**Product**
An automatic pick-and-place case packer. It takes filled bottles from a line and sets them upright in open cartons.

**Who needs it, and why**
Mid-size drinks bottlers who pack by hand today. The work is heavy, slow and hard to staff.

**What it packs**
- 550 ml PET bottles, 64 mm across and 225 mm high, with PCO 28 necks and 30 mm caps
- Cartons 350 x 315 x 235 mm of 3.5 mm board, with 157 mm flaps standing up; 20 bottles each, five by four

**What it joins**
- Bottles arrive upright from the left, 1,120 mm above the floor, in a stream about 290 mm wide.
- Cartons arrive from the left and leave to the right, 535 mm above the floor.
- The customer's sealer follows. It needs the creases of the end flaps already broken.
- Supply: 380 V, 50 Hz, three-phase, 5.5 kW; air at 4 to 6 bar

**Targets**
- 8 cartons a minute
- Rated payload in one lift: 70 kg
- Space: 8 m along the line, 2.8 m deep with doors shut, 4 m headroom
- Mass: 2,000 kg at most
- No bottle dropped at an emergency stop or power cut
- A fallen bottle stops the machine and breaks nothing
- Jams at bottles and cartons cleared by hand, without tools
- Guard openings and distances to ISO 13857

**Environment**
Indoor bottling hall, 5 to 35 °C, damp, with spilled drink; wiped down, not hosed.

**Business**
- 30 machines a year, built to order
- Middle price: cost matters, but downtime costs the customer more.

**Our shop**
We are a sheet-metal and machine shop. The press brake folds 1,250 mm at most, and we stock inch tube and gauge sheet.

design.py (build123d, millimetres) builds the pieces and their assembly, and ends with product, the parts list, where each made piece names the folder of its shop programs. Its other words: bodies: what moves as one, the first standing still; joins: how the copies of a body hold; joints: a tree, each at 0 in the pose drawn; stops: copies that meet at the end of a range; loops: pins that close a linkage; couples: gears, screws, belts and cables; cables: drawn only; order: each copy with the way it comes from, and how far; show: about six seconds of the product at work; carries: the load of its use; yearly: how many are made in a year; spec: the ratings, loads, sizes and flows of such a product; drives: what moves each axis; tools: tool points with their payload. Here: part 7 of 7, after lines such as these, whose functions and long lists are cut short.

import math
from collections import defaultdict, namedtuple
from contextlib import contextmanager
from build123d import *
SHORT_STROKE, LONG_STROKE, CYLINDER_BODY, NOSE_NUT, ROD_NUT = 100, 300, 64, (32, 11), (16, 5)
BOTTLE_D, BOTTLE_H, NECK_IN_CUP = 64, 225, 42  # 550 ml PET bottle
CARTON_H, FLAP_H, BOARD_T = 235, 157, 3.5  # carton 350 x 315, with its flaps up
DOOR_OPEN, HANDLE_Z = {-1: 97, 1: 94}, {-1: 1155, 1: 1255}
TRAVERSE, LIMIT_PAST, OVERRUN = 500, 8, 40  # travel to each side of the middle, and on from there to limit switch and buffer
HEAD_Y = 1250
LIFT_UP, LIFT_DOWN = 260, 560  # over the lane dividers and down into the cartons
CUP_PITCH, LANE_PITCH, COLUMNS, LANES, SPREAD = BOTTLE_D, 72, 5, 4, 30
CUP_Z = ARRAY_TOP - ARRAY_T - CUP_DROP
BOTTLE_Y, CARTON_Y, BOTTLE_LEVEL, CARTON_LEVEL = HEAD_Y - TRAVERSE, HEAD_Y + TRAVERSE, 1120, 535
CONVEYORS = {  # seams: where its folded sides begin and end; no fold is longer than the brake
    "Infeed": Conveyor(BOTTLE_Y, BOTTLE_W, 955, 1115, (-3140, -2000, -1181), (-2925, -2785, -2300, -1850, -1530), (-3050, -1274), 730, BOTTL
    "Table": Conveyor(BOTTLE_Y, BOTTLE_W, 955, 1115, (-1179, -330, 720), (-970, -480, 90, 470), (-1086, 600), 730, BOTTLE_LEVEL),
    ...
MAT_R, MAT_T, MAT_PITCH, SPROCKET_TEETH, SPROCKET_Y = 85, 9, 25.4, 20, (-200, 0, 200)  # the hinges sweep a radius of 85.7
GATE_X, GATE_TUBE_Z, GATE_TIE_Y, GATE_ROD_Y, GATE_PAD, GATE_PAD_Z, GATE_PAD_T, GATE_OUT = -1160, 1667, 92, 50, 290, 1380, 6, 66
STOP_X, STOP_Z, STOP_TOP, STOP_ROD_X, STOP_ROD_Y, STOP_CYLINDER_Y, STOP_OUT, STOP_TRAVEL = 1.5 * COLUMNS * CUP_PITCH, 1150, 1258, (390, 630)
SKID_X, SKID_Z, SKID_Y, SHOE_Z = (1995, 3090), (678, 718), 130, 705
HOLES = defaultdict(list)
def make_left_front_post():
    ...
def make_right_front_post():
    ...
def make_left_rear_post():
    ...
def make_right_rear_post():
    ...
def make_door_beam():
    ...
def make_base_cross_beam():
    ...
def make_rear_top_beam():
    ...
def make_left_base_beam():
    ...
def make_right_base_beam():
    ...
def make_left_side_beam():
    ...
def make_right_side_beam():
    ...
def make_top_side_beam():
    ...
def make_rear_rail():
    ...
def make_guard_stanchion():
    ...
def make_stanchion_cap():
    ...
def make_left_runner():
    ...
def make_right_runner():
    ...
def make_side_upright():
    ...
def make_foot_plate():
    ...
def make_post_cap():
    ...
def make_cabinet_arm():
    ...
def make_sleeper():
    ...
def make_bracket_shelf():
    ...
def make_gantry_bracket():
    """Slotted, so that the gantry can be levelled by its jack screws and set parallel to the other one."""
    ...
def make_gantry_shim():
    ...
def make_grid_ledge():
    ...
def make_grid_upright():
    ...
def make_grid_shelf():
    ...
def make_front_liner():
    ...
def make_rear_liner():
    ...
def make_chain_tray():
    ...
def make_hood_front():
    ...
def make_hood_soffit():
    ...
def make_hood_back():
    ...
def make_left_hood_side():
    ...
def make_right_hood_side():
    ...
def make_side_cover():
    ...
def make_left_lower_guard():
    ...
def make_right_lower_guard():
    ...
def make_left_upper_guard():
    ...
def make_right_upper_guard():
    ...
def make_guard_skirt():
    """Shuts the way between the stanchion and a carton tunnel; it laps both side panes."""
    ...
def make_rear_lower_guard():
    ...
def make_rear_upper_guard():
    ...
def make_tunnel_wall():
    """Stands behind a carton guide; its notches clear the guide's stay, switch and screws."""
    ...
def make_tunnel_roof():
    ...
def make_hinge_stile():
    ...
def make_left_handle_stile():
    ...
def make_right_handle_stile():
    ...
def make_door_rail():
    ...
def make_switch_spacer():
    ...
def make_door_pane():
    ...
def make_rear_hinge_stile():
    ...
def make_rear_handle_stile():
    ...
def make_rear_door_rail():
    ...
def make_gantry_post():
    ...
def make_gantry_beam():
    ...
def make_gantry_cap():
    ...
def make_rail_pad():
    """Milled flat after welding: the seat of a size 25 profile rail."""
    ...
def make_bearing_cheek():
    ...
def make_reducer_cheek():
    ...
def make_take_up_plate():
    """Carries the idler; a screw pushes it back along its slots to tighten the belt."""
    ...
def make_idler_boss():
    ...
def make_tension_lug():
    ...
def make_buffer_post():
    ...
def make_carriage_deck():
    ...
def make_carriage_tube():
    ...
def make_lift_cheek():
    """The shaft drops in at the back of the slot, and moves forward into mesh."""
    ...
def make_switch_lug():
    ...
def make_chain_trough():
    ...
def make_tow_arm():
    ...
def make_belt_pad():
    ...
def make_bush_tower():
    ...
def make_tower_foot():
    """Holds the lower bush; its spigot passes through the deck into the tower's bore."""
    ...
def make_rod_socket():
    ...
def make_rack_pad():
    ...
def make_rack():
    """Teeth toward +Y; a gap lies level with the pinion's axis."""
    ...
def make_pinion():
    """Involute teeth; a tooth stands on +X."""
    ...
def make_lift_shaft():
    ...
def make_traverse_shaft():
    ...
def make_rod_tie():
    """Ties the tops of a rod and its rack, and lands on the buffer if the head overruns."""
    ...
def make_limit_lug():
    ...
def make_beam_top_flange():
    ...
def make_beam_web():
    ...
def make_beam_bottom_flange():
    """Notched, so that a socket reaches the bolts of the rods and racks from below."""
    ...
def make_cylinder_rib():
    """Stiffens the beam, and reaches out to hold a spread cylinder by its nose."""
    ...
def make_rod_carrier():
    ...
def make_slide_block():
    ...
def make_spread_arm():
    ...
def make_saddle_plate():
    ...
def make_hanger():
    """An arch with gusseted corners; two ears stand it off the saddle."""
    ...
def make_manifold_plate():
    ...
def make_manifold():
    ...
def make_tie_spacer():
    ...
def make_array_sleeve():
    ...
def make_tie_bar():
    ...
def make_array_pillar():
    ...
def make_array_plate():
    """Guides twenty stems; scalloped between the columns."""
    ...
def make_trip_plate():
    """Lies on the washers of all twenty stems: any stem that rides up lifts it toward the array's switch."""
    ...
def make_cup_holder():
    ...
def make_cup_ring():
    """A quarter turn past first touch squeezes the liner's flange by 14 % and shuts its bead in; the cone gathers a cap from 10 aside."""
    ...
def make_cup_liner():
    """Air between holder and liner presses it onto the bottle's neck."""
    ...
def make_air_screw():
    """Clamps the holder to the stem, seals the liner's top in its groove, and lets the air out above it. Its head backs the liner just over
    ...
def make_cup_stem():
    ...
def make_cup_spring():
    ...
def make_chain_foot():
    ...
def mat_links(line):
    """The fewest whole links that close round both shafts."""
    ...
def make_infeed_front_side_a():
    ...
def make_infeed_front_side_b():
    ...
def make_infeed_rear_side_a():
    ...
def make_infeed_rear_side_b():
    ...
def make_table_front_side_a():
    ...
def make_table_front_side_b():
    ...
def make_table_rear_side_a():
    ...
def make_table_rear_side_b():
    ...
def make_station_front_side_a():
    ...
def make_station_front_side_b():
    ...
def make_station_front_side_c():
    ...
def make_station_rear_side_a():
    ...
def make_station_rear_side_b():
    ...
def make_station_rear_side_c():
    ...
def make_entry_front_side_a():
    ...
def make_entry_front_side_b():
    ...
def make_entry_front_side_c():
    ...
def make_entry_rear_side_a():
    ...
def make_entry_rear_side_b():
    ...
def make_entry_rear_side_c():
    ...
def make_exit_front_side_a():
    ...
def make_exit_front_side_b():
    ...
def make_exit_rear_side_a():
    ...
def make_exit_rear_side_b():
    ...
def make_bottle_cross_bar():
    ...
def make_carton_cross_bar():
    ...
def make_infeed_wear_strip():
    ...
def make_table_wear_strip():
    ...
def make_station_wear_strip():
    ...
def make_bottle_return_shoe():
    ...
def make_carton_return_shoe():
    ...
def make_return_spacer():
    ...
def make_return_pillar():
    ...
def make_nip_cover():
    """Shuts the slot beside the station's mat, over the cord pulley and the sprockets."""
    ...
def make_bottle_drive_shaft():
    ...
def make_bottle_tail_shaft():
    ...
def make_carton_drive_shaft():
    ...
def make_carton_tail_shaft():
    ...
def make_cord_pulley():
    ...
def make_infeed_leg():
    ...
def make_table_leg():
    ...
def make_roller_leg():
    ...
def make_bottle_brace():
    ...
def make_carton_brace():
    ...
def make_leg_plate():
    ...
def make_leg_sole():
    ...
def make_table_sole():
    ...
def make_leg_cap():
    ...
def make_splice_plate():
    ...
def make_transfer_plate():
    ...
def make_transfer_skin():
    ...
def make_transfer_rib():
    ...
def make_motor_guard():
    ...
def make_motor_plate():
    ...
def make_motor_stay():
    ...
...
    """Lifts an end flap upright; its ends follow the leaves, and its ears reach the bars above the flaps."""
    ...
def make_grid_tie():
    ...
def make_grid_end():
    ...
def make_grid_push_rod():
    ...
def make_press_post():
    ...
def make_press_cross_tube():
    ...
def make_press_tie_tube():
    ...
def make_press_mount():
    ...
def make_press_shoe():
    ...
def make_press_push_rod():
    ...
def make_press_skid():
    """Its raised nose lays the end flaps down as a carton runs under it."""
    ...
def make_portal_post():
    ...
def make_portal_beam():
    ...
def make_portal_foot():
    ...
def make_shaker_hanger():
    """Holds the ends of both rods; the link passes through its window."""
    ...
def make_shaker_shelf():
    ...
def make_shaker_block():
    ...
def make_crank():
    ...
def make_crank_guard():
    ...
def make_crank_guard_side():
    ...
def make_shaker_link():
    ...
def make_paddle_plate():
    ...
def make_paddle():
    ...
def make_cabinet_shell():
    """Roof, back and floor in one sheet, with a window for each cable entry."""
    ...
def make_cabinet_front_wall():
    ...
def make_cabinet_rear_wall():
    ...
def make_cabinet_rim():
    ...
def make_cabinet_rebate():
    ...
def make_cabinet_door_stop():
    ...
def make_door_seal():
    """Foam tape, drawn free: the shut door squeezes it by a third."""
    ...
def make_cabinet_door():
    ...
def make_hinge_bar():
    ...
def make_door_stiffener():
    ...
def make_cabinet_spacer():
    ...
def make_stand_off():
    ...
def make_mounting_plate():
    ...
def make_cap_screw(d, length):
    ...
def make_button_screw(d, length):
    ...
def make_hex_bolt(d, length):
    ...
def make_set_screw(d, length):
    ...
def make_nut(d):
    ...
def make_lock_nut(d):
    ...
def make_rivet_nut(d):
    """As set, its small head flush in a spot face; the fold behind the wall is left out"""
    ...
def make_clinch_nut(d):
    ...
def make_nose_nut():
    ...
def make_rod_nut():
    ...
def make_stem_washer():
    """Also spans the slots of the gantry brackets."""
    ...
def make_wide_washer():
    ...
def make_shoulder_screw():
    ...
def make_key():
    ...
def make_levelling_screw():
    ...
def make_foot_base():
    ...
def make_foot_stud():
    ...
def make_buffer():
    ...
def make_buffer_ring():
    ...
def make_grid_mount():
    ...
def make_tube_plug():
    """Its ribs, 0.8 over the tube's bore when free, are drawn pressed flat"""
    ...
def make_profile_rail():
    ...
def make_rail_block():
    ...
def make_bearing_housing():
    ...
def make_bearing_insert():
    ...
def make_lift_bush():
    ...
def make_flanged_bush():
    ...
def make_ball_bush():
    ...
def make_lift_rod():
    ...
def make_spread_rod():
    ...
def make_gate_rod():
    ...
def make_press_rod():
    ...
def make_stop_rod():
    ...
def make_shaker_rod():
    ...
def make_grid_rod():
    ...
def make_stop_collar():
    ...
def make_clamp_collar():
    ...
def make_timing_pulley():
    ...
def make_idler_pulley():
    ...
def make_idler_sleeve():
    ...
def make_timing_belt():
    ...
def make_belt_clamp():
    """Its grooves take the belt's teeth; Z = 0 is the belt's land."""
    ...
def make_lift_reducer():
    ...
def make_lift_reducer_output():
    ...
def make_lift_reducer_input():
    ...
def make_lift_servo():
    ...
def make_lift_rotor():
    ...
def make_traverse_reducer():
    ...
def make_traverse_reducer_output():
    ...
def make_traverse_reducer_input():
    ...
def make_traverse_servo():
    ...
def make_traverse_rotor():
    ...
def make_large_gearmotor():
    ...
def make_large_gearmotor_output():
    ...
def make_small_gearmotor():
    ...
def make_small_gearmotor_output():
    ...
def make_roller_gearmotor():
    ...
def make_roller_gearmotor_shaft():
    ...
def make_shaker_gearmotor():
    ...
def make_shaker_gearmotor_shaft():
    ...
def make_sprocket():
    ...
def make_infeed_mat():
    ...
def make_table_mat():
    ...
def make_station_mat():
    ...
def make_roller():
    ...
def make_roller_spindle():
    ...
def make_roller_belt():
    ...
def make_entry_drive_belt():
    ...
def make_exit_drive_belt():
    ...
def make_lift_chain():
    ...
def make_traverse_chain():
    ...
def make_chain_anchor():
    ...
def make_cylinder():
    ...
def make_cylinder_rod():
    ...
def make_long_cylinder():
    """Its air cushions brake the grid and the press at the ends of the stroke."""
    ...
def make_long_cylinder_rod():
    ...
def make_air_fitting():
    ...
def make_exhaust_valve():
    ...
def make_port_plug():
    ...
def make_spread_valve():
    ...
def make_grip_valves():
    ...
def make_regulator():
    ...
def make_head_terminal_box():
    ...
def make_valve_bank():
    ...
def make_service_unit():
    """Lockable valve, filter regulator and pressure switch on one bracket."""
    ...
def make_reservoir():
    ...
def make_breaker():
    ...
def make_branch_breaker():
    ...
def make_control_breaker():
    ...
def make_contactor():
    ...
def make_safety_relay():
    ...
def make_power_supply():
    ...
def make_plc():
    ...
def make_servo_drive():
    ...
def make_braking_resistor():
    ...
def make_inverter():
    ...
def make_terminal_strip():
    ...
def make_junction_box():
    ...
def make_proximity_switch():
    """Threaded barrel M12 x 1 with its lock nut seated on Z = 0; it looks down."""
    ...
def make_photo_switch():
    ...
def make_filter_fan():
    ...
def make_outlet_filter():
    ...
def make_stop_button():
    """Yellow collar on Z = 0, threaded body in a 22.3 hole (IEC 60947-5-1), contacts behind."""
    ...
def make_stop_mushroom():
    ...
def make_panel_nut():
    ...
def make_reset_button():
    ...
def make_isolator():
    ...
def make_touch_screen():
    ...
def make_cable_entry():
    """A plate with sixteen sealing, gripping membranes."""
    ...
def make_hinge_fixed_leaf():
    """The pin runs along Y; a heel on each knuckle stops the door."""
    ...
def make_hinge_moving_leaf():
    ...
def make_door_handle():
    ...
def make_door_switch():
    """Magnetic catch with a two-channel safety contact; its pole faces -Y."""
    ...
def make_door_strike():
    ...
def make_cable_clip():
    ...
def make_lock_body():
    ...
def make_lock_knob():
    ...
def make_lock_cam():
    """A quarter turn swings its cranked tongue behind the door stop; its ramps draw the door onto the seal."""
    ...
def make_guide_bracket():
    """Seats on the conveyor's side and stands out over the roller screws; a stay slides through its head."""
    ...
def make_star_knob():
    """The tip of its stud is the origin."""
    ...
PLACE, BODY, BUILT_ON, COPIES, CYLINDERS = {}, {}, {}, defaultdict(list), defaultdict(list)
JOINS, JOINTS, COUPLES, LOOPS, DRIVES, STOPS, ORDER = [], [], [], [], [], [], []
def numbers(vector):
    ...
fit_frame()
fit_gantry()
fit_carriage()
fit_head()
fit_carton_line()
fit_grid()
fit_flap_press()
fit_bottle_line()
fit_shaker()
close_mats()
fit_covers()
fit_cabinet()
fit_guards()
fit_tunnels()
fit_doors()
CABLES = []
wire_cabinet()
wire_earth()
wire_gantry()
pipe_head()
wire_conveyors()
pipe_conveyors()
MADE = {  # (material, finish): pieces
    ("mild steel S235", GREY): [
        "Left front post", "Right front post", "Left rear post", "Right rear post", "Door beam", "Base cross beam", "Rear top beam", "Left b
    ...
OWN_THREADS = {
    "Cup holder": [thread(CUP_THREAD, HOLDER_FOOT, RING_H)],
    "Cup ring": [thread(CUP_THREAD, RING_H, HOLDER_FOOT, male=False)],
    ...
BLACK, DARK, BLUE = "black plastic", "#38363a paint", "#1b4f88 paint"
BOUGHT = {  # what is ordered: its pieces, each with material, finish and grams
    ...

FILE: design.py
    "toothed idler T10, 25 teeth, on two ball bearings, bore 12": [("Idler pulley", "aluminium", "aluminium", 340), ("Idler sleeve", "steel", "bright steel", 95)],
    "timing belt T10, 25 wide, steel cords, 3650 long": [("Timing belt", "rubber", "black rubber", 445)],
    "clamp plate for timing belt T10, 25 wide": [("Belt clamp", "aluminium", "aluminium", 230)],
    "right-angle planetary reducer 90, 20:1, hollow shaft 25, 100 N m": [("Traverse reducer", "aluminium", "aluminium", 4900), ("Traverse reducer output", "steel", "bright steel", 610), ("Traverse reducer input", "steel", "bright steel", 750)],
    "right-angle planetary reducer 140, 20:1, hollow shaft 25, 300 N m": [("Lift reducer", "aluminium", "aluminium", 13000), ("Lift reducer output", "steel", "bright steel", 840), ("Lift reducer input", "steel", "bright steel", 1000)],
    "AC servo motor 80, 400 V 750 W, 3000 rpm, 17-bit absolute encoder, 24 V spring brake 3.2 N m": [("Traverse servo", "aluminium", DARK, 2950), ("Traverse rotor", "steel", "bright steel", 810)],
    "AC servo motor 130, 400 V 1500 W, 3000 rpm, absolute encoder, 24 V spring brake 12 N m": [("Lift servo", "aluminium", DARK, 7200), ("Lift rotor", "steel", "bright steel", 2300)],
    "worm gear motor size 63, 40:1, hollow shaft 25, 380 V 550 W": [("Large gearmotor", "aluminium", BLUE, 15800), ("Large gearmotor output", "steel", "bright steel", 760)],
    "worm gear motor size 50, 40:1, hollow shaft 25, 380 V 370 W": [("Small gearmotor", "aluminium", BLUE, 9600), ("Small gearmotor output", "steel", "bright steel", 660)],
    "helical gear motor 40:1, shaft 25, 380 V 250 W": [("Roller gearmotor", "aluminium", DARK, 11500), ("Roller gearmotor shaft", "steel", "bright steel", 380)],
    "spur gear motor 90, 15:1, shaft 12, 380 V 60 W": [("Shaker gearmotor", "aluminium", DARK, 4200), ("Shaker gearmotor shaft", "steel", "bright steel", 62)],
    "sprocket for mat-top chain 25.4 pitch, 20 teeth, bore 25, keyway": [("Sprocket", "PA6", "white plastic", 350)],
    **{f"modular mat-top chain {MAT_PITCH} pitch, {CONVEYORS[line].mat} wide, {mat_links(line)} links, {mat_links(line) * MAT_PITCH:.0f} long": [(f"{line} mat", "acetal", finish, grams)]
       for line, finish, grams in (("Infeed", "#7d858e plastic", 20500), ("Table", "#7d858e plastic", 19700), ("Station", "#7c5f57 plastic", 20600))},
    "grooved conveyor roller 50 x 665 on sealed bearings, spindle 14 tapped M8": [("Roller", "stainless steel 304", "stainless steel", 1300), ("Roller spindle", "steel", "zinc steel", 780)],
    **{f"round belt 5 mm, polyurethane 90 Shore A, {length} long": [(piece, "rubber", "#8a8f8a plastic", round(length * 0.024))] for piece, length in (("Roller belt", 308), ("Entry drive belt", 672), ("Exit drive belt", 580))},
    "cable chain 25 x 58, bend radius 75, 1760 long, steel end brackets tapped M5": [("Lift chain", "PA6", BLACK, 1900)],
    "cable chain 25 x 58, bend radius 63, 860 long, steel end brackets tapped M5": [("Traverse chain", "PA6", BLACK, 940)],
    "anchor cheek for the fixed end of an energy guide 25 x 58, tapped M5": [("Chain anchor", "steel", "zinc steel", 20)],
    "round air cylinder 25 x 100, magnetic piston, with switches and throttle elbows, 295 N at 6 bar": [("Cylinder", "stainless steel 304 and aluminium", "aluminium", 250), ("Cylinder rod", "stainless steel", "chrome", 137)],
    "round air cylinder 25 x 300, magnetic piston, adjustable end cushions 0.78 J, with switches and throttle elbows, pilot-operated check in the rod-end elbow, 295 N at 6 bar": [("Long cylinder", "stainless steel 304 and aluminium", "aluminium", 350), ("Long cylinder rod", "stainless steel", "chrome", 260)],
    "push-in fitting G1/8 for 6 mm tube, with hexagon socket and sealant-coated thread": [("Air fitting", "brass", "nickel", 12)],
    "quick exhaust valve G1/4, 8 mm tube": [("Exhaust valve", "aluminium", "aluminium", 45)],
    "screw plug G1/4": [("Port plug", "steel", "blackened steel", 14)],
    "pneumatic solenoid valve 5/3 exhaust-centre, G1/4, 24 V DC 3 W, on a base": [("Spread valve", "aluminium", "aluminium", 420)],
    "valve island, three bistable 3/2 solenoid valves, 24 V DC 9 W": [("Grip valves", "aluminium", "#ecebe6 plastic", 750)],
    "valve island, five 5/3 exhaust-centre solenoid valves, 24 V DC 15 W": [("Valve bank", "aluminium", BLACK, 1250)],
    "air pressure regulator G3/8 with gauge and check valve": [("Regulator", "aluminium", "#6f6a66 paint", 480)],
    "air service unit G1/2: lockable venting valve, filter regulator, soft-start valve, pressure switch": [("Service unit", "aluminium", "aluminium", 1500)],
    "air reservoir 2 litres, 16 bar": [("Reservoir", "stainless steel 304", "stainless steel", 1700)],
    "inductive proximity switch M12, 4 mm range, 24 V DC": [("Proximity switch", "brass", "nickel", 30)],
    "photoelectric switch M12 with background suppression, range set up to 400 mm, 24 V DC": [("Photo switch", "brass", "nickel", 30)],
    "field bus input and output box, 24 V DC": [("Head terminal box", "PC", "#ecebe6 plastic", 260)],
    "junction box 200 x 90 x 70 with terminals, IP65": [("Junction box", "stainless steel 304", "stainless steel", 900)],
    "circuit breaker, four poles, 400 V 20 A": [("Breaker", "PA6", "#e4e4e0 plastic", 480)],
    "circuit breaker, three poles, 400 V 10 A": [("Branch breaker", "PA6", "#e4e4e0 plastic", 360)],
    "circuit breaker, two poles, 230 V 4 A": [("Control breaker", "PA6", "#e4e4e0 plastic", 240)],
    "contactor, three poles and a mirror contact, 400 V 25 A, coil 24 V DC": [("Contactor", "PA6", "#8b8f94 plastic", 550)],
    "safety relay, two channels, instant and 0.2 s delayed contacts, contactor feedback, manual reset, 24 V DC": [("Safety relay", "PA6", "#f2c200 plastic", 300)],
    "enclosed power supply 24 V 10 A, 240 W": [("Power supply", "aluminium", "aluminium", 1000)],
    "PLC, 48 inputs, 24 outputs, two pulse axes, 24 V DC": [("PLC", "PC", "#4a4d52 plastic", 850)],
    "servo drive 400 V, 1.5 kW, with safe torque off and brake output": [("Servo drive", "PC", "#33363a plastic", 2100)],
    "braking resistor 100 ohm in an aluminium case": [("Braking resistor", "aluminium", "aluminium", 600)],
    "frequency inverter 400 V, 0.75 kW": [("Inverter", "PC", "#55595e plastic", 1100)],
    "terminal strip, 48 ways with earth bar and 2 A fuses in the 24 V ways, 500 V 32 A": [("Terminal strip", "PA6", "#9a9da1 plastic", 700)],
    "filter fan 160 x 160, 24 V 8 W, IP54": [("Filter fan", "ABS", "#e9e8e3 plastic", 600)],
    "outlet filter 160 x 160, IP54": [("Outlet filter", "ABS", "#e9e8e3 plastic", 180)],
    "emergency stop button 22 mm, 56 mm head, twist release, 2 NC": [("Stop button", "PA6", "#f5d33a plastic", 50), ("Stop mushroom", "PA6", "#ee3f3a plastic", 24)],
    "flush push button for a 22 mm hole, blue, one make contact": [("Reset button", "PA6", "#2456a8 plastic", 34)],
    "self-adhesive EPDM foam tape 8 x 4, 3840 long": [("Door seal", "foam", "black rubber", 14)],
    "panel nut M22 x 1.5": [("Panel nut", "brass", "nickel", 12)],
    "main switch, three poles, 400 V 32 A, lockable": [("Isolator", "PA6", "#c8312a plastic", 220)],
    "touch screen 7 inch, 24 V DC 8 W": [("Touch screen", "PC", BLACK, 650)],
    "cable entry plate, 16 grommets with strain relief": [("Cable entry", "PA6", "#8b8f94 plastic", 140)],
    "quarter-turn cabinet lock with wing knob": [("Lock body", "zinc", "chrome", 45), ("Lock knob", "zinc", BLACK, 45)],
    "cranked cam for a quarter-turn lock": [("Lock cam", "steel", "zinc steel", 32)],
    "zinc hinge 80 x 57 for 30 profile, stop at 105 degrees": [("Hinge fixed leaf", "zinc", "#55524f paint", 140), ("Hinge moving leaf", "zinc", "#55524f paint", 65)],
    "bow handle, 130 centres, brass inserts M6": [("Door handle", "PA6-GF30", BLACK, 65)],
    "magnetic door catch, 50 N, with two-channel safety switch": [("Door switch", "zinc", "#8d9092 paint", 110)],
    "strike plate for a magnetic door catch": [("Door strike", "steel", "blackened steel", 22)],
    "side guide bracket for a 12.7 rod": [("Guide bracket", "PA6-GF30", BLACK, 190)],
    "star knob 56, stud M8 x 25": [("Star knob", "steel and PA6", BLACK, 42)],
}
BELTS = ("Timing belt", "Roller belt", "Entry drive belt", "Exit drive belt")
STANDARDS = {"Cap screw": "ISO4762", "Button screw": "ISO7380", "Hex bolt": "ISO4017", "Set screw": "ISO4026", "Nut": "ISO4032", "Lock nut": "ISO10511", "Clinch nut": "CLINCH"}


def bill_of_materials():
    pieces = {piece: {"folder": piece.lower().replace(" ", "_"), "material": material, "finish": finish} for (material, finish), names in MADE.items() for piece in names}
    for order, parts in BOUGHT.items():
        pieces.update({piece: {"bought": order, "material": material, "finish": finish, "grams": grams} for piece, material, finish, grams in parts})
    for piece, entry in pieces.items():
        tapped = [{"male": False, "d": hole.d, "pitch": hole.pitch, "from": numbers(hole.at), "to": numbers(hole.at + hole.along * hole.depth)} for hole in HOLES[piece] if hole.pitch]
        if threads := OWN_THREADS.get(piece, []) + tapped * ("bought" in entry or piece == "Cup stem"):
            entry["threads"] = threads
        if piece in BELTS:
            entry["flexible"] = True
    for piece in COPIES:
        kind, _, size = piece.rpartition(" ")
        if kind in STANDARDS:
            pieces[piece] = {"bought": f"{STANDARDS[kind]} {size}"}
    return {**pieces, "Rod nut": {"bought": "ISO4035 M10x1.25"}}


def copies(piece, shape):
    return [PLACE[copy] * shape for copy in COPIES[piece]]


if __name__ == "__main__":
    assembly = Compound(children=[
        *copies("Left front post", make_left_front_post()),  # Left front post
        *copies("Left base beam", make_left_base_beam()),  # Left base beam
        *copies("Left side beam", make_left_side_beam()),  # Left side beam
        *copies("Side upright", make_side_upright()),  # Side upright
        *copies("Top side beam", make_top_side_beam()),  # Top side beam
        *copies("Left rear post", make_left_rear_post()),  # Left rear post
        *copies("Foot plate", make_foot_plate()),  # Foot plate
        *copies("Post cap", make_post_cap()),  # Post cap
        *copies("Front liner", make_front_liner()),  # Front liner
        *copies("Rear liner", make_rear_liner()),  # Rear liner
        *copies("Bracket shelf", make_bracket_shelf()),  # Bracket shelf
        *copies("Gantry bracket", make_gantry_bracket()),  # Gantry bracket
        *copies("Grid ledge", make_grid_ledge()),  # Grid ledge
        *copies("Grid upright", make_grid_upright()),  # Grid upright
        *copies("Grid shelf", make_grid_shelf()),  # Grid shelf
        *copies("Guard stanchion", make_guard_stanchion()),  # Guard stanchion
        *copies("Stanchion cap", make_stanchion_cap()),  # Stanchion cap
        *copies("Sleeper", make_sleeper()),  # Sleeper
        *copies("Door beam", make_door_beam()),  # Door beam
        *copies("Base cross beam", make_base_cross_beam()),  # Base cross beam
        *copies("Rear top beam", make_rear_top_beam()),  # Rear top beam
        *copies("Rear rail", make_rear_rail()),  # Rear rail
        *copies("Right front post", make_right_front_post()),  # Right front post
        *copies("Right base beam", make_right_base_beam()),  # Right base beam
        *copies("Right side beam", make_right_side_beam()),  # Right side beam
        *copies("Right rear post", make_right_rear_post()),  # Right rear post
        *copies("Left runner", make_left_runner()),  # Left runner
        *copies("Right runner", make_right_runner()),  # Right runner
        *copies("Cabinet arm", make_cabinet_arm()),  # Cabinet arm
        *copies("Chain tray", make_chain_tray()),  # Chain tray
        *copies("Levelling screw", make_levelling_screw()),  # Levelling screw
        *copies("Gantry beam", make_gantry_beam()),  # Gantry beam
        *copies("Gantry post", make_gantry_post()),  # Gantry post
        *copies("Gantry cap", make_gantry_cap()),  # Gantry cap

        *copies("Rail pad", make_rail_pad()),  # Rail pad
        *copies("Buffer post", make_buffer_post()),  # Buffer post
        *copies("Bearing cheek", make_bearing_cheek()),  # Bearing cheek
        *copies("Tension lug", make_tension_lug()),  # Tension lug
        *copies("Gantry shim", make_gantry_shim()),  # Gantry shim
        *copies("Stem washer", make_stem_washer()),  # Stem washer
        *copies("Profile rail", make_profile_rail()),  # Profile rail
        *copies("Rail block", make_rail_block()),  # Rail block
        *copies("Buffer", make_buffer()),  # Buffer
        *copies("Reducer cheek", make_reducer_cheek()),  # Reducer cheek
        *copies("Switch lug", make_switch_lug()),  # Switch lug
        *copies("Proximity switch", make_proximity_switch()),  # Proximity switch
        *copies("Traverse shaft", make_traverse_shaft()),  # Traverse shaft
        *copies("Key", make_key()),  # Key
        *copies("Traverse reducer", make_traverse_reducer()),  # Traverse reducer
        *copies("Traverse reducer output", make_traverse_reducer_output()),  # Traverse reducer output
        *copies("Traverse reducer input", make_traverse_reducer_input()),  # Traverse reducer input
        *copies("Traverse servo", make_traverse_servo()),  # Traverse servo
        *copies("Traverse rotor", make_traverse_rotor()),  # Traverse rotor
        *copies("Bearing housing", make_bearing_housing()),  # Bearing housing
        *copies("Bearing insert", make_bearing_insert()),  # Bearing insert
        *copies("Timing pulley", make_timing_pulley()),  # Timing pulley
        *copies("Take up plate", make_take_up_plate()),  # Take up plate
        *copies("Idler boss", make_idler_boss()),  # Idler boss
        *copies("Idler sleeve", make_idler_sleeve()),  # Idler sleeve
        *copies("Idler pulley", make_idler_pulley()),  # Idler pulley
        *copies("Timing belt", make_timing_belt()),  # Timing belt
        *copies("Carriage deck", make_carriage_deck()),  # Carriage deck
        *copies("Carriage tube", make_carriage_tube()),  # Carriage tube
        *copies("Lift cheek", make_lift_cheek()),  # Lift cheek
        *copies("Chain trough", make_chain_trough()),  # Chain trough
        *copies("Chain anchor", make_chain_anchor()),  # Chain anchor
        *copies("Belt pad", make_belt_pad()),  # Belt pad
        *copies("Belt clamp", make_belt_clamp()),  # Belt clamp
        *copies("Bush tower", make_bush_tower()),  # Bush tower
        *copies("Tower foot", make_tower_foot()),  # Tower foot
        *copies("Lift bush", make_lift_bush()),  # Lift bush
        *copies("Rack pad", make_rack_pad()),  # Rack pad
        *copies("Lift rod", make_lift_rod()),  # Lift rod
        *copies("Buffer ring", make_buffer_ring()),  # Buffer ring
        *copies("Rod tie", make_rod_tie()),  # Rod tie
        *copies("Rack", make_rack()),  # Rack
        *copies("Limit lug", make_limit_lug()),  # Limit lug
        *copies("Lift shaft", make_lift_shaft()),  # Lift shaft
        *copies("Pinion", make_pinion()),  # Pinion
        *copies("Lift reducer", make_lift_reducer()),  # Lift reducer
        *copies("Lift reducer output", make_lift_reducer_output()),  # Lift reducer output
        *copies("Lift reducer input", make_lift_reducer_input()),  # Lift reducer input
        *copies("Lift servo", make_lift_servo()),  # Lift servo
        *copies("Lift rotor", make_lift_rotor()),  # Lift rotor
        *copies("Traverse chain", make_traverse_chain()),  # Traverse chain
        *copies("Tow arm", make_tow_arm()),  # Tow arm
        *copies("Beam top flange", make_beam_top_flange()),  # Beam top flange
        *copies("Beam web", make_beam_web()),  # Beam web
        *copies("Beam bottom flange", make_beam_bottom_flange()),  # Beam bottom flange
        *copies("Cylinder rib", make_cylinder_rib()),  # Cylinder rib
        *copies("Rod carrier", make_rod_carrier()),  # Rod carrier
        *copies("Spread rod", make_spread_rod()),  # Spread rod
        *copies("Clamp collar", make_clamp_collar()),  # Clamp collar
        *copies("Slide block", make_slide_block()),  # Slide block
        *copies("Ball bush", make_ball_bush()),  # Ball bush
        *copies("Cylinder", make_cylinder()),  # Cylinder
        *copies("Cylinder rod", make_cylinder_rod()),  # Cylinder rod
        *copies("Nose nut", make_nose_nut()),  # Nose nut
        *copies("Rod nut", make_rod_nut()),  # Rod nut
        *copies("Spread arm", make_spread_arm()),  # Spread arm
        *copies("Spread valve", make_spread_valve()),  # Spread valve
        *copies("Grip valves", make_grip_valves()),  # Grip valves
        *copies("Regulator", make_regulator()),  # Regulator
        *copies("Head terminal box", make_head_terminal_box()),  # Head terminal box
        *copies("Chain foot", make_chain_foot()),  # Chain foot
        *copies("Rod socket", make_rod_socket()),  # Rod socket
        *copies("Array plate", make_array_plate()),  # Array plate
        *copies("Array sleeve", make_array_sleeve()),  # Array sleeve
        *copies("Array pillar", make_array_pillar()),  # Array pillar
        *copies("Wide washer", make_wide_washer()),  # Wide washer
        *copies("Cup stem", make_cup_stem()),  # Cup stem
        *copies("Air fitting", make_air_fitting()),  # Air fitting
        *copies("Cup spring", make_cup_spring()),  # Cup spring
        *copies("Cup holder", make_cup_holder()),  # Cup holder
        *copies("Cup liner", make_cup_liner()),  # Cup liner
        *copies("Air screw", make_air_screw()),  # Air screw
        *copies("Cup ring", make_cup_ring()),  # Cup ring
        *copies("Trip plate", make_trip_plate()),  # Trip plate
        *copies("Tie bar", make_tie_bar()),  # Tie bar
        *copies("Tie spacer", make_tie_spacer()),  # Tie spacer
        *copies("Manifold plate", make_manifold_plate()),  # Manifold plate
        *copies("Hanger", make_hanger()),  # Hanger
        *copies("Manifold", make_manifold()),  # Manifold
        *copies("Port plug", make_port_plug()),  # Port plug
        *copies("Exhaust valve", make_exhaust_valve()),  # Exhaust valve
        *copies("Photo switch", make_photo_switch()),  # Photo switch
        *copies("Saddle plate", make_saddle_plate()),  # Saddle plate
        *copies("Lift chain", make_lift_chain()),  # Lift chain
        *copies("Station front side A", make_station_front_side_a()),  # Station front side A
        *copies("Station front side B", make_station_front_side_b()),  # Station front side B
        *copies("Station front side C", make_station_front_side_c()),  # Station front side C
        *copies("Small gearmotor", make_small_gearmotor()),  # Small gearmotor
        *copies("Small gearmotor output", make_small_gearmotor_output()),  # Small gearmotor output
        *copies("Carton cross bar", make_carton_cross_bar()),  # Carton cross bar
        *copies("Carton tail shaft", make_carton_tail_shaft()),  # Carton tail shaft
        *copies("Sprocket", make_sprocket()),  # Sprocket
        *copies("Carton drive shaft", make_carton_drive_shaft()),  # Carton drive shaft
        *copies("Cord pulley", make_cord_pulley()),  # Cord pulley
        *copies("Carton return shoe", make_carton_return_shoe()),  # Carton return shoe
        *copies("Station rear side A", make_station_rear_side_a()),  # Station rear side A
        *copies("Station rear side B", make_station_rear_side_b()),  # Station rear side B
        *copies("Station rear side C", make_station_rear_side_c()),  # Station rear side C
        *copies("Return pillar", make_return_pillar()),  # Return pillar
        *copies("Station wear strip", make_station_wear_strip()),  # Station wear strip
        *copies("Nip cover", make_nip_cover()),  # Nip cover
        *copies("Entry front side A", make_entry_front_side_a()),  # Entry front side A
        *copies("Entry front side B", make_entry_front_side_b()),  # Entry front side B
        *copies("Entry front side C", make_entry_front_side_c()),  # Entry front side C
        *copies("Roller spindle", make_roller_spindle()),  # Roller spindle
        *copies("Roller", make_roller()),  # Roller
        *copies("Entry rear side A", make_entry_rear_side_a()),  # Entry rear side A
        *copies("Entry rear side B", make_entry_rear_side_b()),  # Entry rear side B
        *copies("Entry rear side C", make_entry_rear_side_c()),  # Entry rear side C
        *copies("Roller leg", make_roller_leg()),  # Roller leg
        *copies("Leg sole", make_leg_sole()),  # Leg sole
        *copies("Leg cap", make_leg_cap()),  # Leg cap
        *copies("Leg plate", make_leg_plate()),  # Leg plate
        *copies("Carton brace", make_carton_brace()),  # Carton brace
        *copies("Foot stud", make_foot_stud()),  # Foot stud
        *copies("Foot base", make_foot_base()),  # Foot base
        *copies("Motor plate", make_motor_plate()),  # Motor plate
        *copies("Roller gearmotor", make_roller_gearmotor()),  # Roller gearmotor
        *copies("Roller gearmotor shaft", make_roller_gearmotor_shaft()),  # Roller gearmotor shaft
        *copies("Motor stay", make_motor_stay()),  # Motor stay
        *copies("Motor guard", make_motor_guard()),  # Motor guard
        *copies("Entry drive belt", make_entry_drive_belt()),  # Entry drive belt
        *copies("Roller belt", make_roller_belt()),  # Roller belt
        *copies("Splice plate", make_splice_plate()),  # Splice plate
        *copies("Exit front side A", make_exit_front_side_a()),  # Exit front side A
        *copies("Exit front side B", make_exit_front_side_b()),  # Exit front side B
        *copies("Exit rear side A", make_exit_rear_side_a()),  # Exit rear side A
        *copies("Exit rear side B", make_exit_rear_side_b()),  # Exit rear side B
        *copies("Exit drive belt", make_exit_drive_belt()),  # Exit drive belt
        *copies("Guide bracket", make_guide_bracket()),  # Guide bracket
        *copies("Entry guide flat", make_entry_guide_flat()),  # Entry guide flat
        *copies("Sliding stay", make_sliding_stay()),  # Sliding stay
        *copies("Entry guide strip", make_entry_guide_strip()),  # Entry guide strip
        *copies("Star knob", make_star_knob()),  # Star knob
        *copies("Exit guide flat", make_exit_guide_flat()),  # Exit guide flat
        *copies("Exit guide strip", make_exit_guide_strip()),  # Exit guide strip
        *copies("Guide post", make_guide_post()),  # Guide post
        *copies("Station guide flat", make_station_guide_flat()),  # Station guide flat
        *copies("Station stay", make_station_stay()),  # Station stay
        *copies("Station guide strip", make_station_guide_strip()),  # Station guide strip
        *copies("Carton stop bracket", make_carton_stop_bracket()),  # Carton stop bracket
        *copies("Stop finger", make_stop_finger()),  # Stop finger
        *copies("Flanged bush", make_flanged_bush()),  # Flanged bush
        *copies("Long cylinder", make_long_cylinder()),  # Long cylinder
        *copies("Long cylinder rod", make_long_cylinder_rod()),  # Long cylinder rod
        *copies("Grid push rod", make_grid_push_rod()),  # Grid push rod
        *copies("Grid rod", make_grid_rod()),  # Grid rod
        *copies("Grid end", make_grid_end()),  # Grid end
        *copies("Grid bar", make_grid_bar()),  # Grid bar
        *copies("Grid tie", make_grid_tie()),  # Grid tie
        *copies("Grid blade", make_grid_blade()),  # Grid blade
        *copies("Grid leaf", make_grid_leaf()),  # Grid leaf
        *copies("Grid mount", make_grid_mount()),  # Grid mount
        *copies("Press mount", make_press_mount()),  # Press mount
        *copies("Press tie tube", make_press_tie_tube()),  # Press tie tube
        *copies("Press cross tube", make_press_cross_tube()),  # Press cross tube
        *copies("Press post", make_press_post()),  # Press post
        *copies("Tube plug", make_tube_plug()),  # Tube plug
        *copies("Press push rod", make_press_push_rod()),  # Press push rod
        *copies("Press shoe", make_press_shoe()),  # Press shoe
        *copies("Press skid", make_press_skid()),  # Press skid
        *copies("Press rod", make_press_rod()),  # Press rod
        *copies("Valve bank", make_valve_bank()),  # Valve bank
        *copies("Junction box", make_junction_box()),  # Junction box
        *copies("Table front side A", make_table_front_side_a()),  # Table front side A
        *copies("Table front side B", make_table_front_side_b()),  # Table front side B
        *copies("Cylinder lug", make_cylinder_lug()),  # Cylinder lug
        *copies("Rod lug", make_rod_lug()),  # Rod lug
        *copies("Bottle cross bar", make_bottle_cross_bar()),  # Bottle cross bar
        *copies("Bottle tail shaft", make_bottle_tail_shaft()),  # Bottle tail shaft
        *copies("Bottle drive shaft", make_bottle_drive_shaft()),  # Bottle drive shaft
        *copies("Bottle return shoe", make_bottle_return_shoe()),  # Bottle return shoe
        *copies("Table rear side A", make_table_rear_side_a()),  # Table rear side A
        *copies("Table rear side B", make_table_rear_side_b()),  # Table rear side B
        *copies("Return spacer", make_return_spacer()),  # Return spacer
        *copies("Table wear strip", make_table_wear_strip()),  # Table wear strip
        *copies("Table leg", make_table_leg()),  # Table leg
        *copies("Table sole", make_table_sole()),  # Table sole
        *copies("Bottle brace", make_bottle_brace()),  # Bottle brace
        *copies("Bridge rod", make_bridge_rod()),  # Bridge rod
        *copies("Table end spacer", make_table_end_spacer()),  # Table end spacer
        *copies("Table divider", make_table_divider()),  # Table divider
        *copies("Table lane spacer", make_table_lane_spacer()),  # Table lane spacer
        *copies("End stop", make_end_stop()),  # End stop
        *copies("Stop spine", make_stop_spine()),  # Stop spine
        *copies("Stop rod", make_stop_rod()),  # Stop rod
        *copies("Stop collar", make_stop_collar()),  # Stop collar
        *copies("Tail post", make_tail_post()),  # Tail post
        *copies("Fender", make_fender()),  # Fender
        *copies("Fender post", make_fender_post()),  # Fender post
        *copies("Table stay", make_table_stay()),  # Table stay
        *copies("Transfer plate", make_transfer_plate()),  # Transfer plate
        *copies("Transfer skin", make_transfer_skin()),  # Transfer skin
        *copies("Transfer rib", make_transfer_rib()),  # Transfer rib
        *copies("Infeed front side A", make_infeed_front_side_a()),  # Infeed front side A
        *copies("Infeed front side B", make_infeed_front_side_b()),  # Infeed front side B
        *copies("Large gearmotor", make_large_gearmotor()),  # Large gearmotor
        *copies("Large gearmotor output", make_large_gearmotor_output()),  # Large gearmotor output
        *copies("Infeed rear side A", make_infeed_rear_side_a()),  # Infeed rear side A
        *copies("Infeed rear side B", make_infeed_rear_side_b()),  # Infeed rear side B
        *copies("Infeed wear strip", make_infeed_wear_strip()),  # Infeed wear strip
        *copies("Infeed leg", make_infeed_leg()),  # Infeed leg
        *copies("Bridge post", make_bridge_post()),  # Bridge post
        *copies("Infeed guide flat", make_infeed_guide_flat()),  # Infeed guide flat
        *copies("Infeed stay", make_infeed_stay()),  # Infeed stay
        *copies("Infeed guide strip", make_infeed_guide_strip()),  # Infeed guide strip
        *copies("End spacer", make_end_spacer()),  # End spacer
        *copies("Infeed divider", make_infeed_divider()),  # Infeed divider
        *copies("Lane spacer", make_lane_spacer()),  # Lane spacer
        *copies("Gate mount", make_gate_mount()),  # Gate mount
        *copies("Gate tie tube", make_gate_tie_tube()),  # Gate tie tube
        *copies("Gate cross tube", make_gate_cross_tube()),  # Gate cross tube
        *copies("Gate post", make_gate_post()),  # Gate post
        *copies("Lane switch plate", make_lane_switch_plate()),  # Lane switch plate
        *copies("Sensor tab", make_sensor_tab()),  # Sensor tab
        *copies("Gate push rod", make_gate_push_rod()),  # Gate push rod
        *copies("Gate plate", make_gate_plate()),  # Gate plate
        *copies("Gate pad", make_gate_pad()),  # Gate pad
        *copies("Gate rod", make_gate_rod()),  # Gate rod
        *copies("Gate yoke", make_gate_yoke()),  # Gate yoke
        *copies("Portal beam", make_portal_beam()),  # Portal beam
        *copies("Portal post", make_portal_post()),  # Portal post
        *copies("Portal foot", make_portal_foot()),  # Portal foot
        *copies("Shaker hanger", make_shaker_hanger()),  # Shaker hanger
        *copies("Shaker shelf", make_shaker_shelf()),  # Shaker shelf
        *copies("Shaker block", make_shaker_block()),  # Shaker block
        *copies("Paddle plate", make_paddle_plate()),  # Paddle plate
        *copies("Paddle", make_paddle()),  # Paddle
        *copies("Shaker rod", make_shaker_rod()),  # Shaker rod
        *copies("Shaker gearmotor", make_shaker_gearmotor()),  # Shaker gearmotor
        *copies("Shaker gearmotor shaft", make_shaker_gearmotor_shaft()),  # Shaker gearmotor shaft
        *copies("Crank", make_crank()),  # Crank
        *copies("Shaker link", make_shaker_link()),  # Shaker link
        *copies("Shoulder screw", make_shoulder_screw()),  # Shoulder screw
        *copies("Crank guard", make_crank_guard()),  # Crank guard
        *copies("Crank guard side", make_crank_guard_side()),  # Crank guard side
        *copies("Infeed mat", make_infeed_mat()),  # Infeed mat
        *copies("Table mat", make_table_mat()),  # Table mat
        *copies("Station mat", make_station_mat()),  # Station mat
        *copies("Hood front", make_hood_front()),  # Hood front
        *copies("Hood soffit", make_hood_soffit()),  # Hood soffit
        *copies("Hood back", make_hood_back()),  # Hood back
        *copies("Left hood side", make_left_hood_side()),  # Left hood side
        *copies("Side cover", make_side_cover()),  # Side cover
        *copies("Right hood side", make_right_hood_side()),  # Right hood side
        *copies("Cabinet spacer", make_cabinet_spacer()),  # Cabinet spacer
        *copies("Cabinet shell", make_cabinet_shell()),  # Cabinet shell
        *copies("Cabinet front wall", make_cabinet_front_wall()),  # Cabinet front wall
        *copies("Cabinet rear wall", make_cabinet_rear_wall()),  # Cabinet rear wall
        *copies("Cabinet rim", make_cabinet_rim()),  # Cabinet rim
        *copies("Cabinet rebate", make_cabinet_rebate()),  # Cabinet rebate
        *copies("Cabinet door stop", make_cabinet_door_stop()),  # Cabinet door stop
        *copies("Hinge bar", make_hinge_bar()),  # Hinge bar
        *copies("Door seal", make_door_seal()),  # Door seal
        *copies("Stand off", make_stand_off()),  # Stand off
        *copies("Mounting plate", make_mounting_plate()),  # Mounting plate
        *copies("Breaker", make_breaker()),  # Breaker
        *copies("Branch breaker", make_branch_breaker()),  # Branch breaker
        *copies("Control breaker", make_control_breaker()),  # Control breaker
        *copies("Contactor", make_contactor()),  # Contactor
        *copies("Safety relay", make_safety_relay()),  # Safety relay
        *copies("Power supply", make_power_supply()),  # Power supply
        *copies("PLC", make_plc()),  # PLC
        *copies("Servo drive", make_servo_drive()),  # Servo drive
        *copies("Braking resistor", make_braking_resistor()),  # Braking resistor
        *copies("Inverter", make_inverter()),  # Inverter
        *copies("Terminal strip", make_terminal_strip()),  # Terminal strip
        *copies("Cable entry", make_cable_entry()),  # Cable entry
        *copies("Filter fan", make_filter_fan()),  # Filter fan
        *copies("Outlet filter", make_outlet_filter()),  # Outlet filter
        *copies("Stop button", make_stop_button()),  # Stop button
        *copies("Stop mushroom", make_stop_mushroom()),  # Stop mushroom
        *copies("Panel nut", make_panel_nut()),  # Panel nut
        *copies("Isolator", make_isolator()),  # Isolator
        *copies("Reset button", make_reset_button()),  # Reset button
        *copies("Cable clip", make_cable_clip()),  # Cable clip
        *copies("Service unit", make_service_unit()),  # Service unit
        *copies("Reservoir", make_reservoir()),  # Reservoir
        *copies("Cabinet door", make_cabinet_door()),  # Cabinet door
        *copies("Door stiffener", make_door_stiffener()),  # Door stiffener
        *copies("Lock body", make_lock_body()),  # Lock body
        *copies("Lock knob", make_lock_knob()),  # Lock knob
        *copies("Hinge fixed leaf", make_hinge_fixed_leaf()),  # Hinge fixed leaf
        *copies("Hinge moving leaf", make_hinge_moving_leaf()),  # Hinge moving leaf
        *copies("Lock cam", make_lock_cam()),  # Lock cam
        *copies("Touch screen", make_touch_screen()),  # Touch screen
        *copies("Left lower guard", make_left_lower_guard()),  # Left lower guard
        *copies("Left upper guard", make_left_upper_guard()),  # Left upper guard
        *copies("Guard skirt", make_guard_skirt()),  # Guard skirt
        *copies("Right lower guard", make_right_lower_guard()),  # Right lower guard
        *copies("Right upper guard", make_right_upper_guard()),  # Right upper guard
        *copies("Rear upper guard", make_rear_upper_guard()),  # Rear upper guard
        *copies("Tunnel roof", make_tunnel_roof()),  # Tunnel roof
        *copies("Tunnel wall", make_tunnel_wall()),  # Tunnel wall
        *copies("Door switch", make_door_switch()),  # Door switch
        *copies("Switch spacer", make_switch_spacer()),  # Switch spacer
        *copies("Hinge stile", make_hinge_stile()),  # Hinge stile
        *copies("Door rail", make_door_rail()),  # Door rail
        *copies("Door pane", make_door_pane()),  # Door pane
        *copies("Left handle stile", make_left_handle_stile()),  # Left handle stile
        *copies("Door strike", make_door_strike()),  # Door strike
        *copies("Door handle", make_door_handle()),  # Door handle
        *copies("Right handle stile", make_right_handle_stile()),  # Right handle stile
        *copies("Rear hinge stile", make_rear_hinge_stile()),  # Rear hinge stile
        *copies("Rear door rail", make_rear_door_rail()),  # Rear door rail
        *copies("Rear lower guard", make_rear_lower_guard()),  # Rear lower guard
        *copies("Rear handle stile", make_rear_handle_stile()),  # Rear handle stile
        *copies("Button screw M4x12", make_button_screw(4, 12)),  # Button screw M4x12
        *copies("Button screw M5x10", make_button_screw(5, 10)),  # Button screw M5x10
        *copies("Button screw M5x16", make_button_screw(5, 16)),  # Button screw M5x16
        *copies("Button screw M5x20", make_button_screw(5, 20)),  # Button screw M5x20
        *copies("Button screw M5x25", make_button_screw(5, 25)),  # Button screw M5x25
        *copies("Button screw M6x12", make_button_screw(6, 12)),  # Button screw M6x12
        *copies("Button screw M6x16", make_button_screw(6, 16)),  # Button screw M6x16
        *copies("Button screw M6x25", make_button_screw(6, 25)),  # Button screw M6x25
        *copies("Button screw M6x35", make_button_screw(6, 35)),  # Button screw M6x35
        *copies("Button screw M8x16", make_button_screw(8, 16)),  # Button screw M8x16
        *copies("Cap screw M10x25", make_cap_screw(10, 25)),  # Cap screw M10x25
        *copies("Cap screw M4x8", make_cap_screw(4, 8)),  # Cap screw M4x8
        *copies("Cap screw M5x16", make_cap_screw(5, 16)),  # Cap screw M5x16
        *copies("Cap screw M5x20", make_cap_screw(5, 20)),  # Cap screw M5x20
        *copies("Cap screw M5x50", make_cap_screw(5, 50)),  # Cap screw M5x50
        *copies("Cap screw M6x100", make_cap_screw(6, 100)),  # Cap screw M6x100
        *copies("Cap screw M6x16", make_cap_screw(6, 16)),  # Cap screw M6x16
        *copies("Cap screw M6x20", make_cap_screw(6, 20)),  # Cap screw M6x20
        *copies("Cap screw M6x30", make_cap_screw(6, 30)),  # Cap screw M6x30
        *copies("Cap screw M6x40", make_cap_screw(6, 40)),  # Cap screw M6x40
        *copies("Cap screw M6x70", make_cap_screw(6, 70)),  # Cap screw M6x70
        *copies("Cap screw M8x16", make_cap_screw(8, 16)),  # Cap screw M8x16
        *copies("Cap screw M8x20", make_cap_screw(8, 20)),  # Cap screw M8x20
        *copies("Cap screw M8x25", make_cap_screw(8, 25)),  # Cap screw M8x25
        *copies("Cap screw M8x35", make_cap_screw(8, 35)),  # Cap screw M8x35
        *copies("Clinch nut M4", make_clinch_nut(4)),  # Clinch nut M4
        *copies("Clinch nut M6", make_clinch_nut(6)),  # Clinch nut M6
        *copies("Hex bolt M10x25", make_hex_bolt(10, 25)),  # Hex bolt M10x25
        *copies("Hex bolt M10x35", make_hex_bolt(10, 35)),  # Hex bolt M10x35
        *copies("Hex bolt M10x50", make_hex_bolt(10, 50)),  # Hex bolt M10x50
        *copies("Hex bolt M12x30", make_hex_bolt(12, 30)),  # Hex bolt M12x30
        *copies("Hex bolt M12x45", make_hex_bolt(12, 45)),  # Hex bolt M12x45
        *copies("Hex bolt M5x8", make_hex_bolt(5, 8)),  # Hex bolt M5x8
        *copies("Hex bolt M8x16", make_hex_bolt(8, 16)),  # Hex bolt M8x16
        *copies("Hex bolt M8x20", make_hex_bolt(8, 20)),  # Hex bolt M8x20
        *copies("Hex bolt M8x25", make_hex_bolt(8, 25)),  # Hex bolt M8x25
        *copies("Lock nut M10", make_lock_nut(10)),  # Lock nut M10
        *copies("Lock nut M4", make_lock_nut(4)),  # Lock nut M4
        *copies("Lock nut M6", make_lock_nut(6)),  # Lock nut M6
        *copies("Lock nut M8", make_lock_nut(8)),  # Lock nut M8
        *copies("Nut M10", make_nut(10)),  # Nut M10
        *copies("Nut M16", make_nut(16)),  # Nut M16
        *copies("Nut M20", make_nut(20)),  # Nut M20
        *copies("Rivet nut M10", make_rivet_nut(10)),  # Rivet nut M10
        *copies("Rivet nut M5", make_rivet_nut(5)),  # Rivet nut M5
        *copies("Rivet nut M6", make_rivet_nut(6)),  # Rivet nut M6
        *copies("Rivet nut M8", make_rivet_nut(8)),  # Rivet nut M8
        *copies("Set screw M6x10", make_set_screw(6, 10)),  # Set screw M6x10
        *copies("Set screw M6x6", make_set_screw(6, 6)),  # Set screw M6x6
    ])

PICK, SET_DOWN = [round(level + BOTTLE_H - NECK_IN_CUP - CUP_Z) for level in (BOTTLE_LEVEL, CARTON_LEVEL + 5)]
ON_CAPS, ON_FLAPS = GATE_PAD_Z - GATE_PAD_T - BOTTLE_LEVEL - BOTTLE_H, CARTON_LEVEL + CARTON_H + 2 * BOARD_T + 3 - SKID_Z[0]
product = {
    "name": "Gantry bottle case packer",
    "yearly": 30,
    "pieces": bill_of_materials(),
    "bodies": {body: [copy for copy in BODY if BODY[copy] == body] for body in dict.fromkeys(BODY.values())},
    "joins": JOINS,
    "joints": JOINTS,
    "stops": STOPS,
    "loops": LOOPS,
    "couples": COUPLES,
    "drives": DRIVES,
    "tools": [{"on": "Array plate-1", "at": [0, HEAD_Y, CUP_Z], "payload_kg": 70}],
    # Rails: 380 V three-phase, 20 A, from the works' supply through Isolator, Breaker and two Contactors in series; Branch breaker-1 (10 A) feeds both servo drives,
    #   Branch breaker-2 (10 A) the five inverters. Cabinet, door, mounting plate and frame have their own earth studs; motors are earthed by their cables.
    #   24 V, 10 A, from the Power supply behind the Control breaker: PLC, touch screen, safety relay, fan, valves, switches and both brakes.
    #   Air, 4 to 6 bar, from the Service unit through the Reservoir; the cups take 2.5 bar from the left Regulator, behind a check valve.
    # Lift servo (4 A, 12 A peak): Servo drive-2, 8 mm chain cable (4 x 1 mm2) through the lying chain; its brake by a 5 mm and its encoder by a 7 mm cable beside it.
    # Traverse servo (2 A, 6 A peak): Servo drive-1, the same three cables, laid fixed. Each drive has a Braking resistor. Both axes ramp at 1.5 m/s2 in work.
    # Infeed, table, station, roller and shaker motors (1.6 A at most): Inverter-1 to Inverter-5, 9 mm cables through the cabinet's floor.
    # Head valves, cylinder switches and the three trip plates' switches: Head terminal box, 8 mm bus cable from the PLC through both chains.
    # The leads of the cylinders' own switches follow the hoses and aren't drawn
    # Limit switches of traverse and lift: PLC inputs; lane and queue switches: the same, by the Terminal strip. Carton and shoe switches and the exit's valves: Junction box, 8 mm cable.
    # Valves of the gate, the stops and the grid: PLC outputs on the Terminal strip, 6 mm cable. The Service unit's pressure switch: a PLC input, 4 mm cable.
    # Stop button and five door switches: two channels of the Safety relay. Its instant contacts start a quick stop (7 m/s2: 0.09 s and 28 mm from full speed);
    #   0.2 s later it takes the drives' torque off, closes both brakes and drops both Contactors, whose mirror contacts must have closed before a reset.
    #   It also cuts the valves' 24 V: the cylinders are vented, grid and press hang on their pilot-operated checks and can be pushed up by hand,
    #   the gate sinks on its throttle, and the cups stay as they were. The Reset button starts it again.
    "cables": CABLES,
    "order": ORDER,
    "show": [
        {"move": {"left door": -DOOR_OPEN[-1], "right door": -DOOR_OPEN[1]}, "seconds": 0.6},
        {"move": {"lift": LIFT_UP, "grid": LONG_STROKE, "flap press": LONG_STROKE, "carton stop": SHORT_STROKE, "infeed drive": 200, "table drive": 200, "shaker": 360}, "seconds": 1},
        {"move": {"left press collar": ON_FLAPS, "right press collar": ON_FLAPS}, "seconds": 0.3},  # set once, for this carton
        {"move": {"traverse": -TRAVERSE, "left spread": -SPREAD, "right spread": -SPREAD, "gate": ON_CAPS, "flap press": ON_FLAPS, "roller drive": 140, "station drive": 200}, "seconds": 1},
        {"move": {"lift": PICK, "end stop": STOP_TRAVEL, "carton hold": SHORT_STROKE, "grid": 0}, "seconds": 1},
        {"move": {"lift": LIFT_UP}, "seconds": 0.5},
        {"move": {"traverse": TRAVERSE, "left spread": 0, "right spread": 0, "end stop": 0, "gate": 0}, "seconds": 1.7},
        {"move": {"lift": SET_DOWN, "infeed drive": 480, "table drive": 480, "shaker": 1080}, "seconds": 1.4},
        {"move": {"lift": LIFT_UP, "grid": LONG_STROKE, "carton stop": 0}, "seconds": 1.4},
        {"move": {"traverse": 0, "carton hold": 0, "roller drive": 280, "station drive": 400}, "seconds": 1},
    ],
    "carries": [{"on": COPIES["Array plate"], "newtons": 690}],
    "spec": {
        "grams": 1650000,
        "volts": 380,
        "watts": 5500,
    },
}
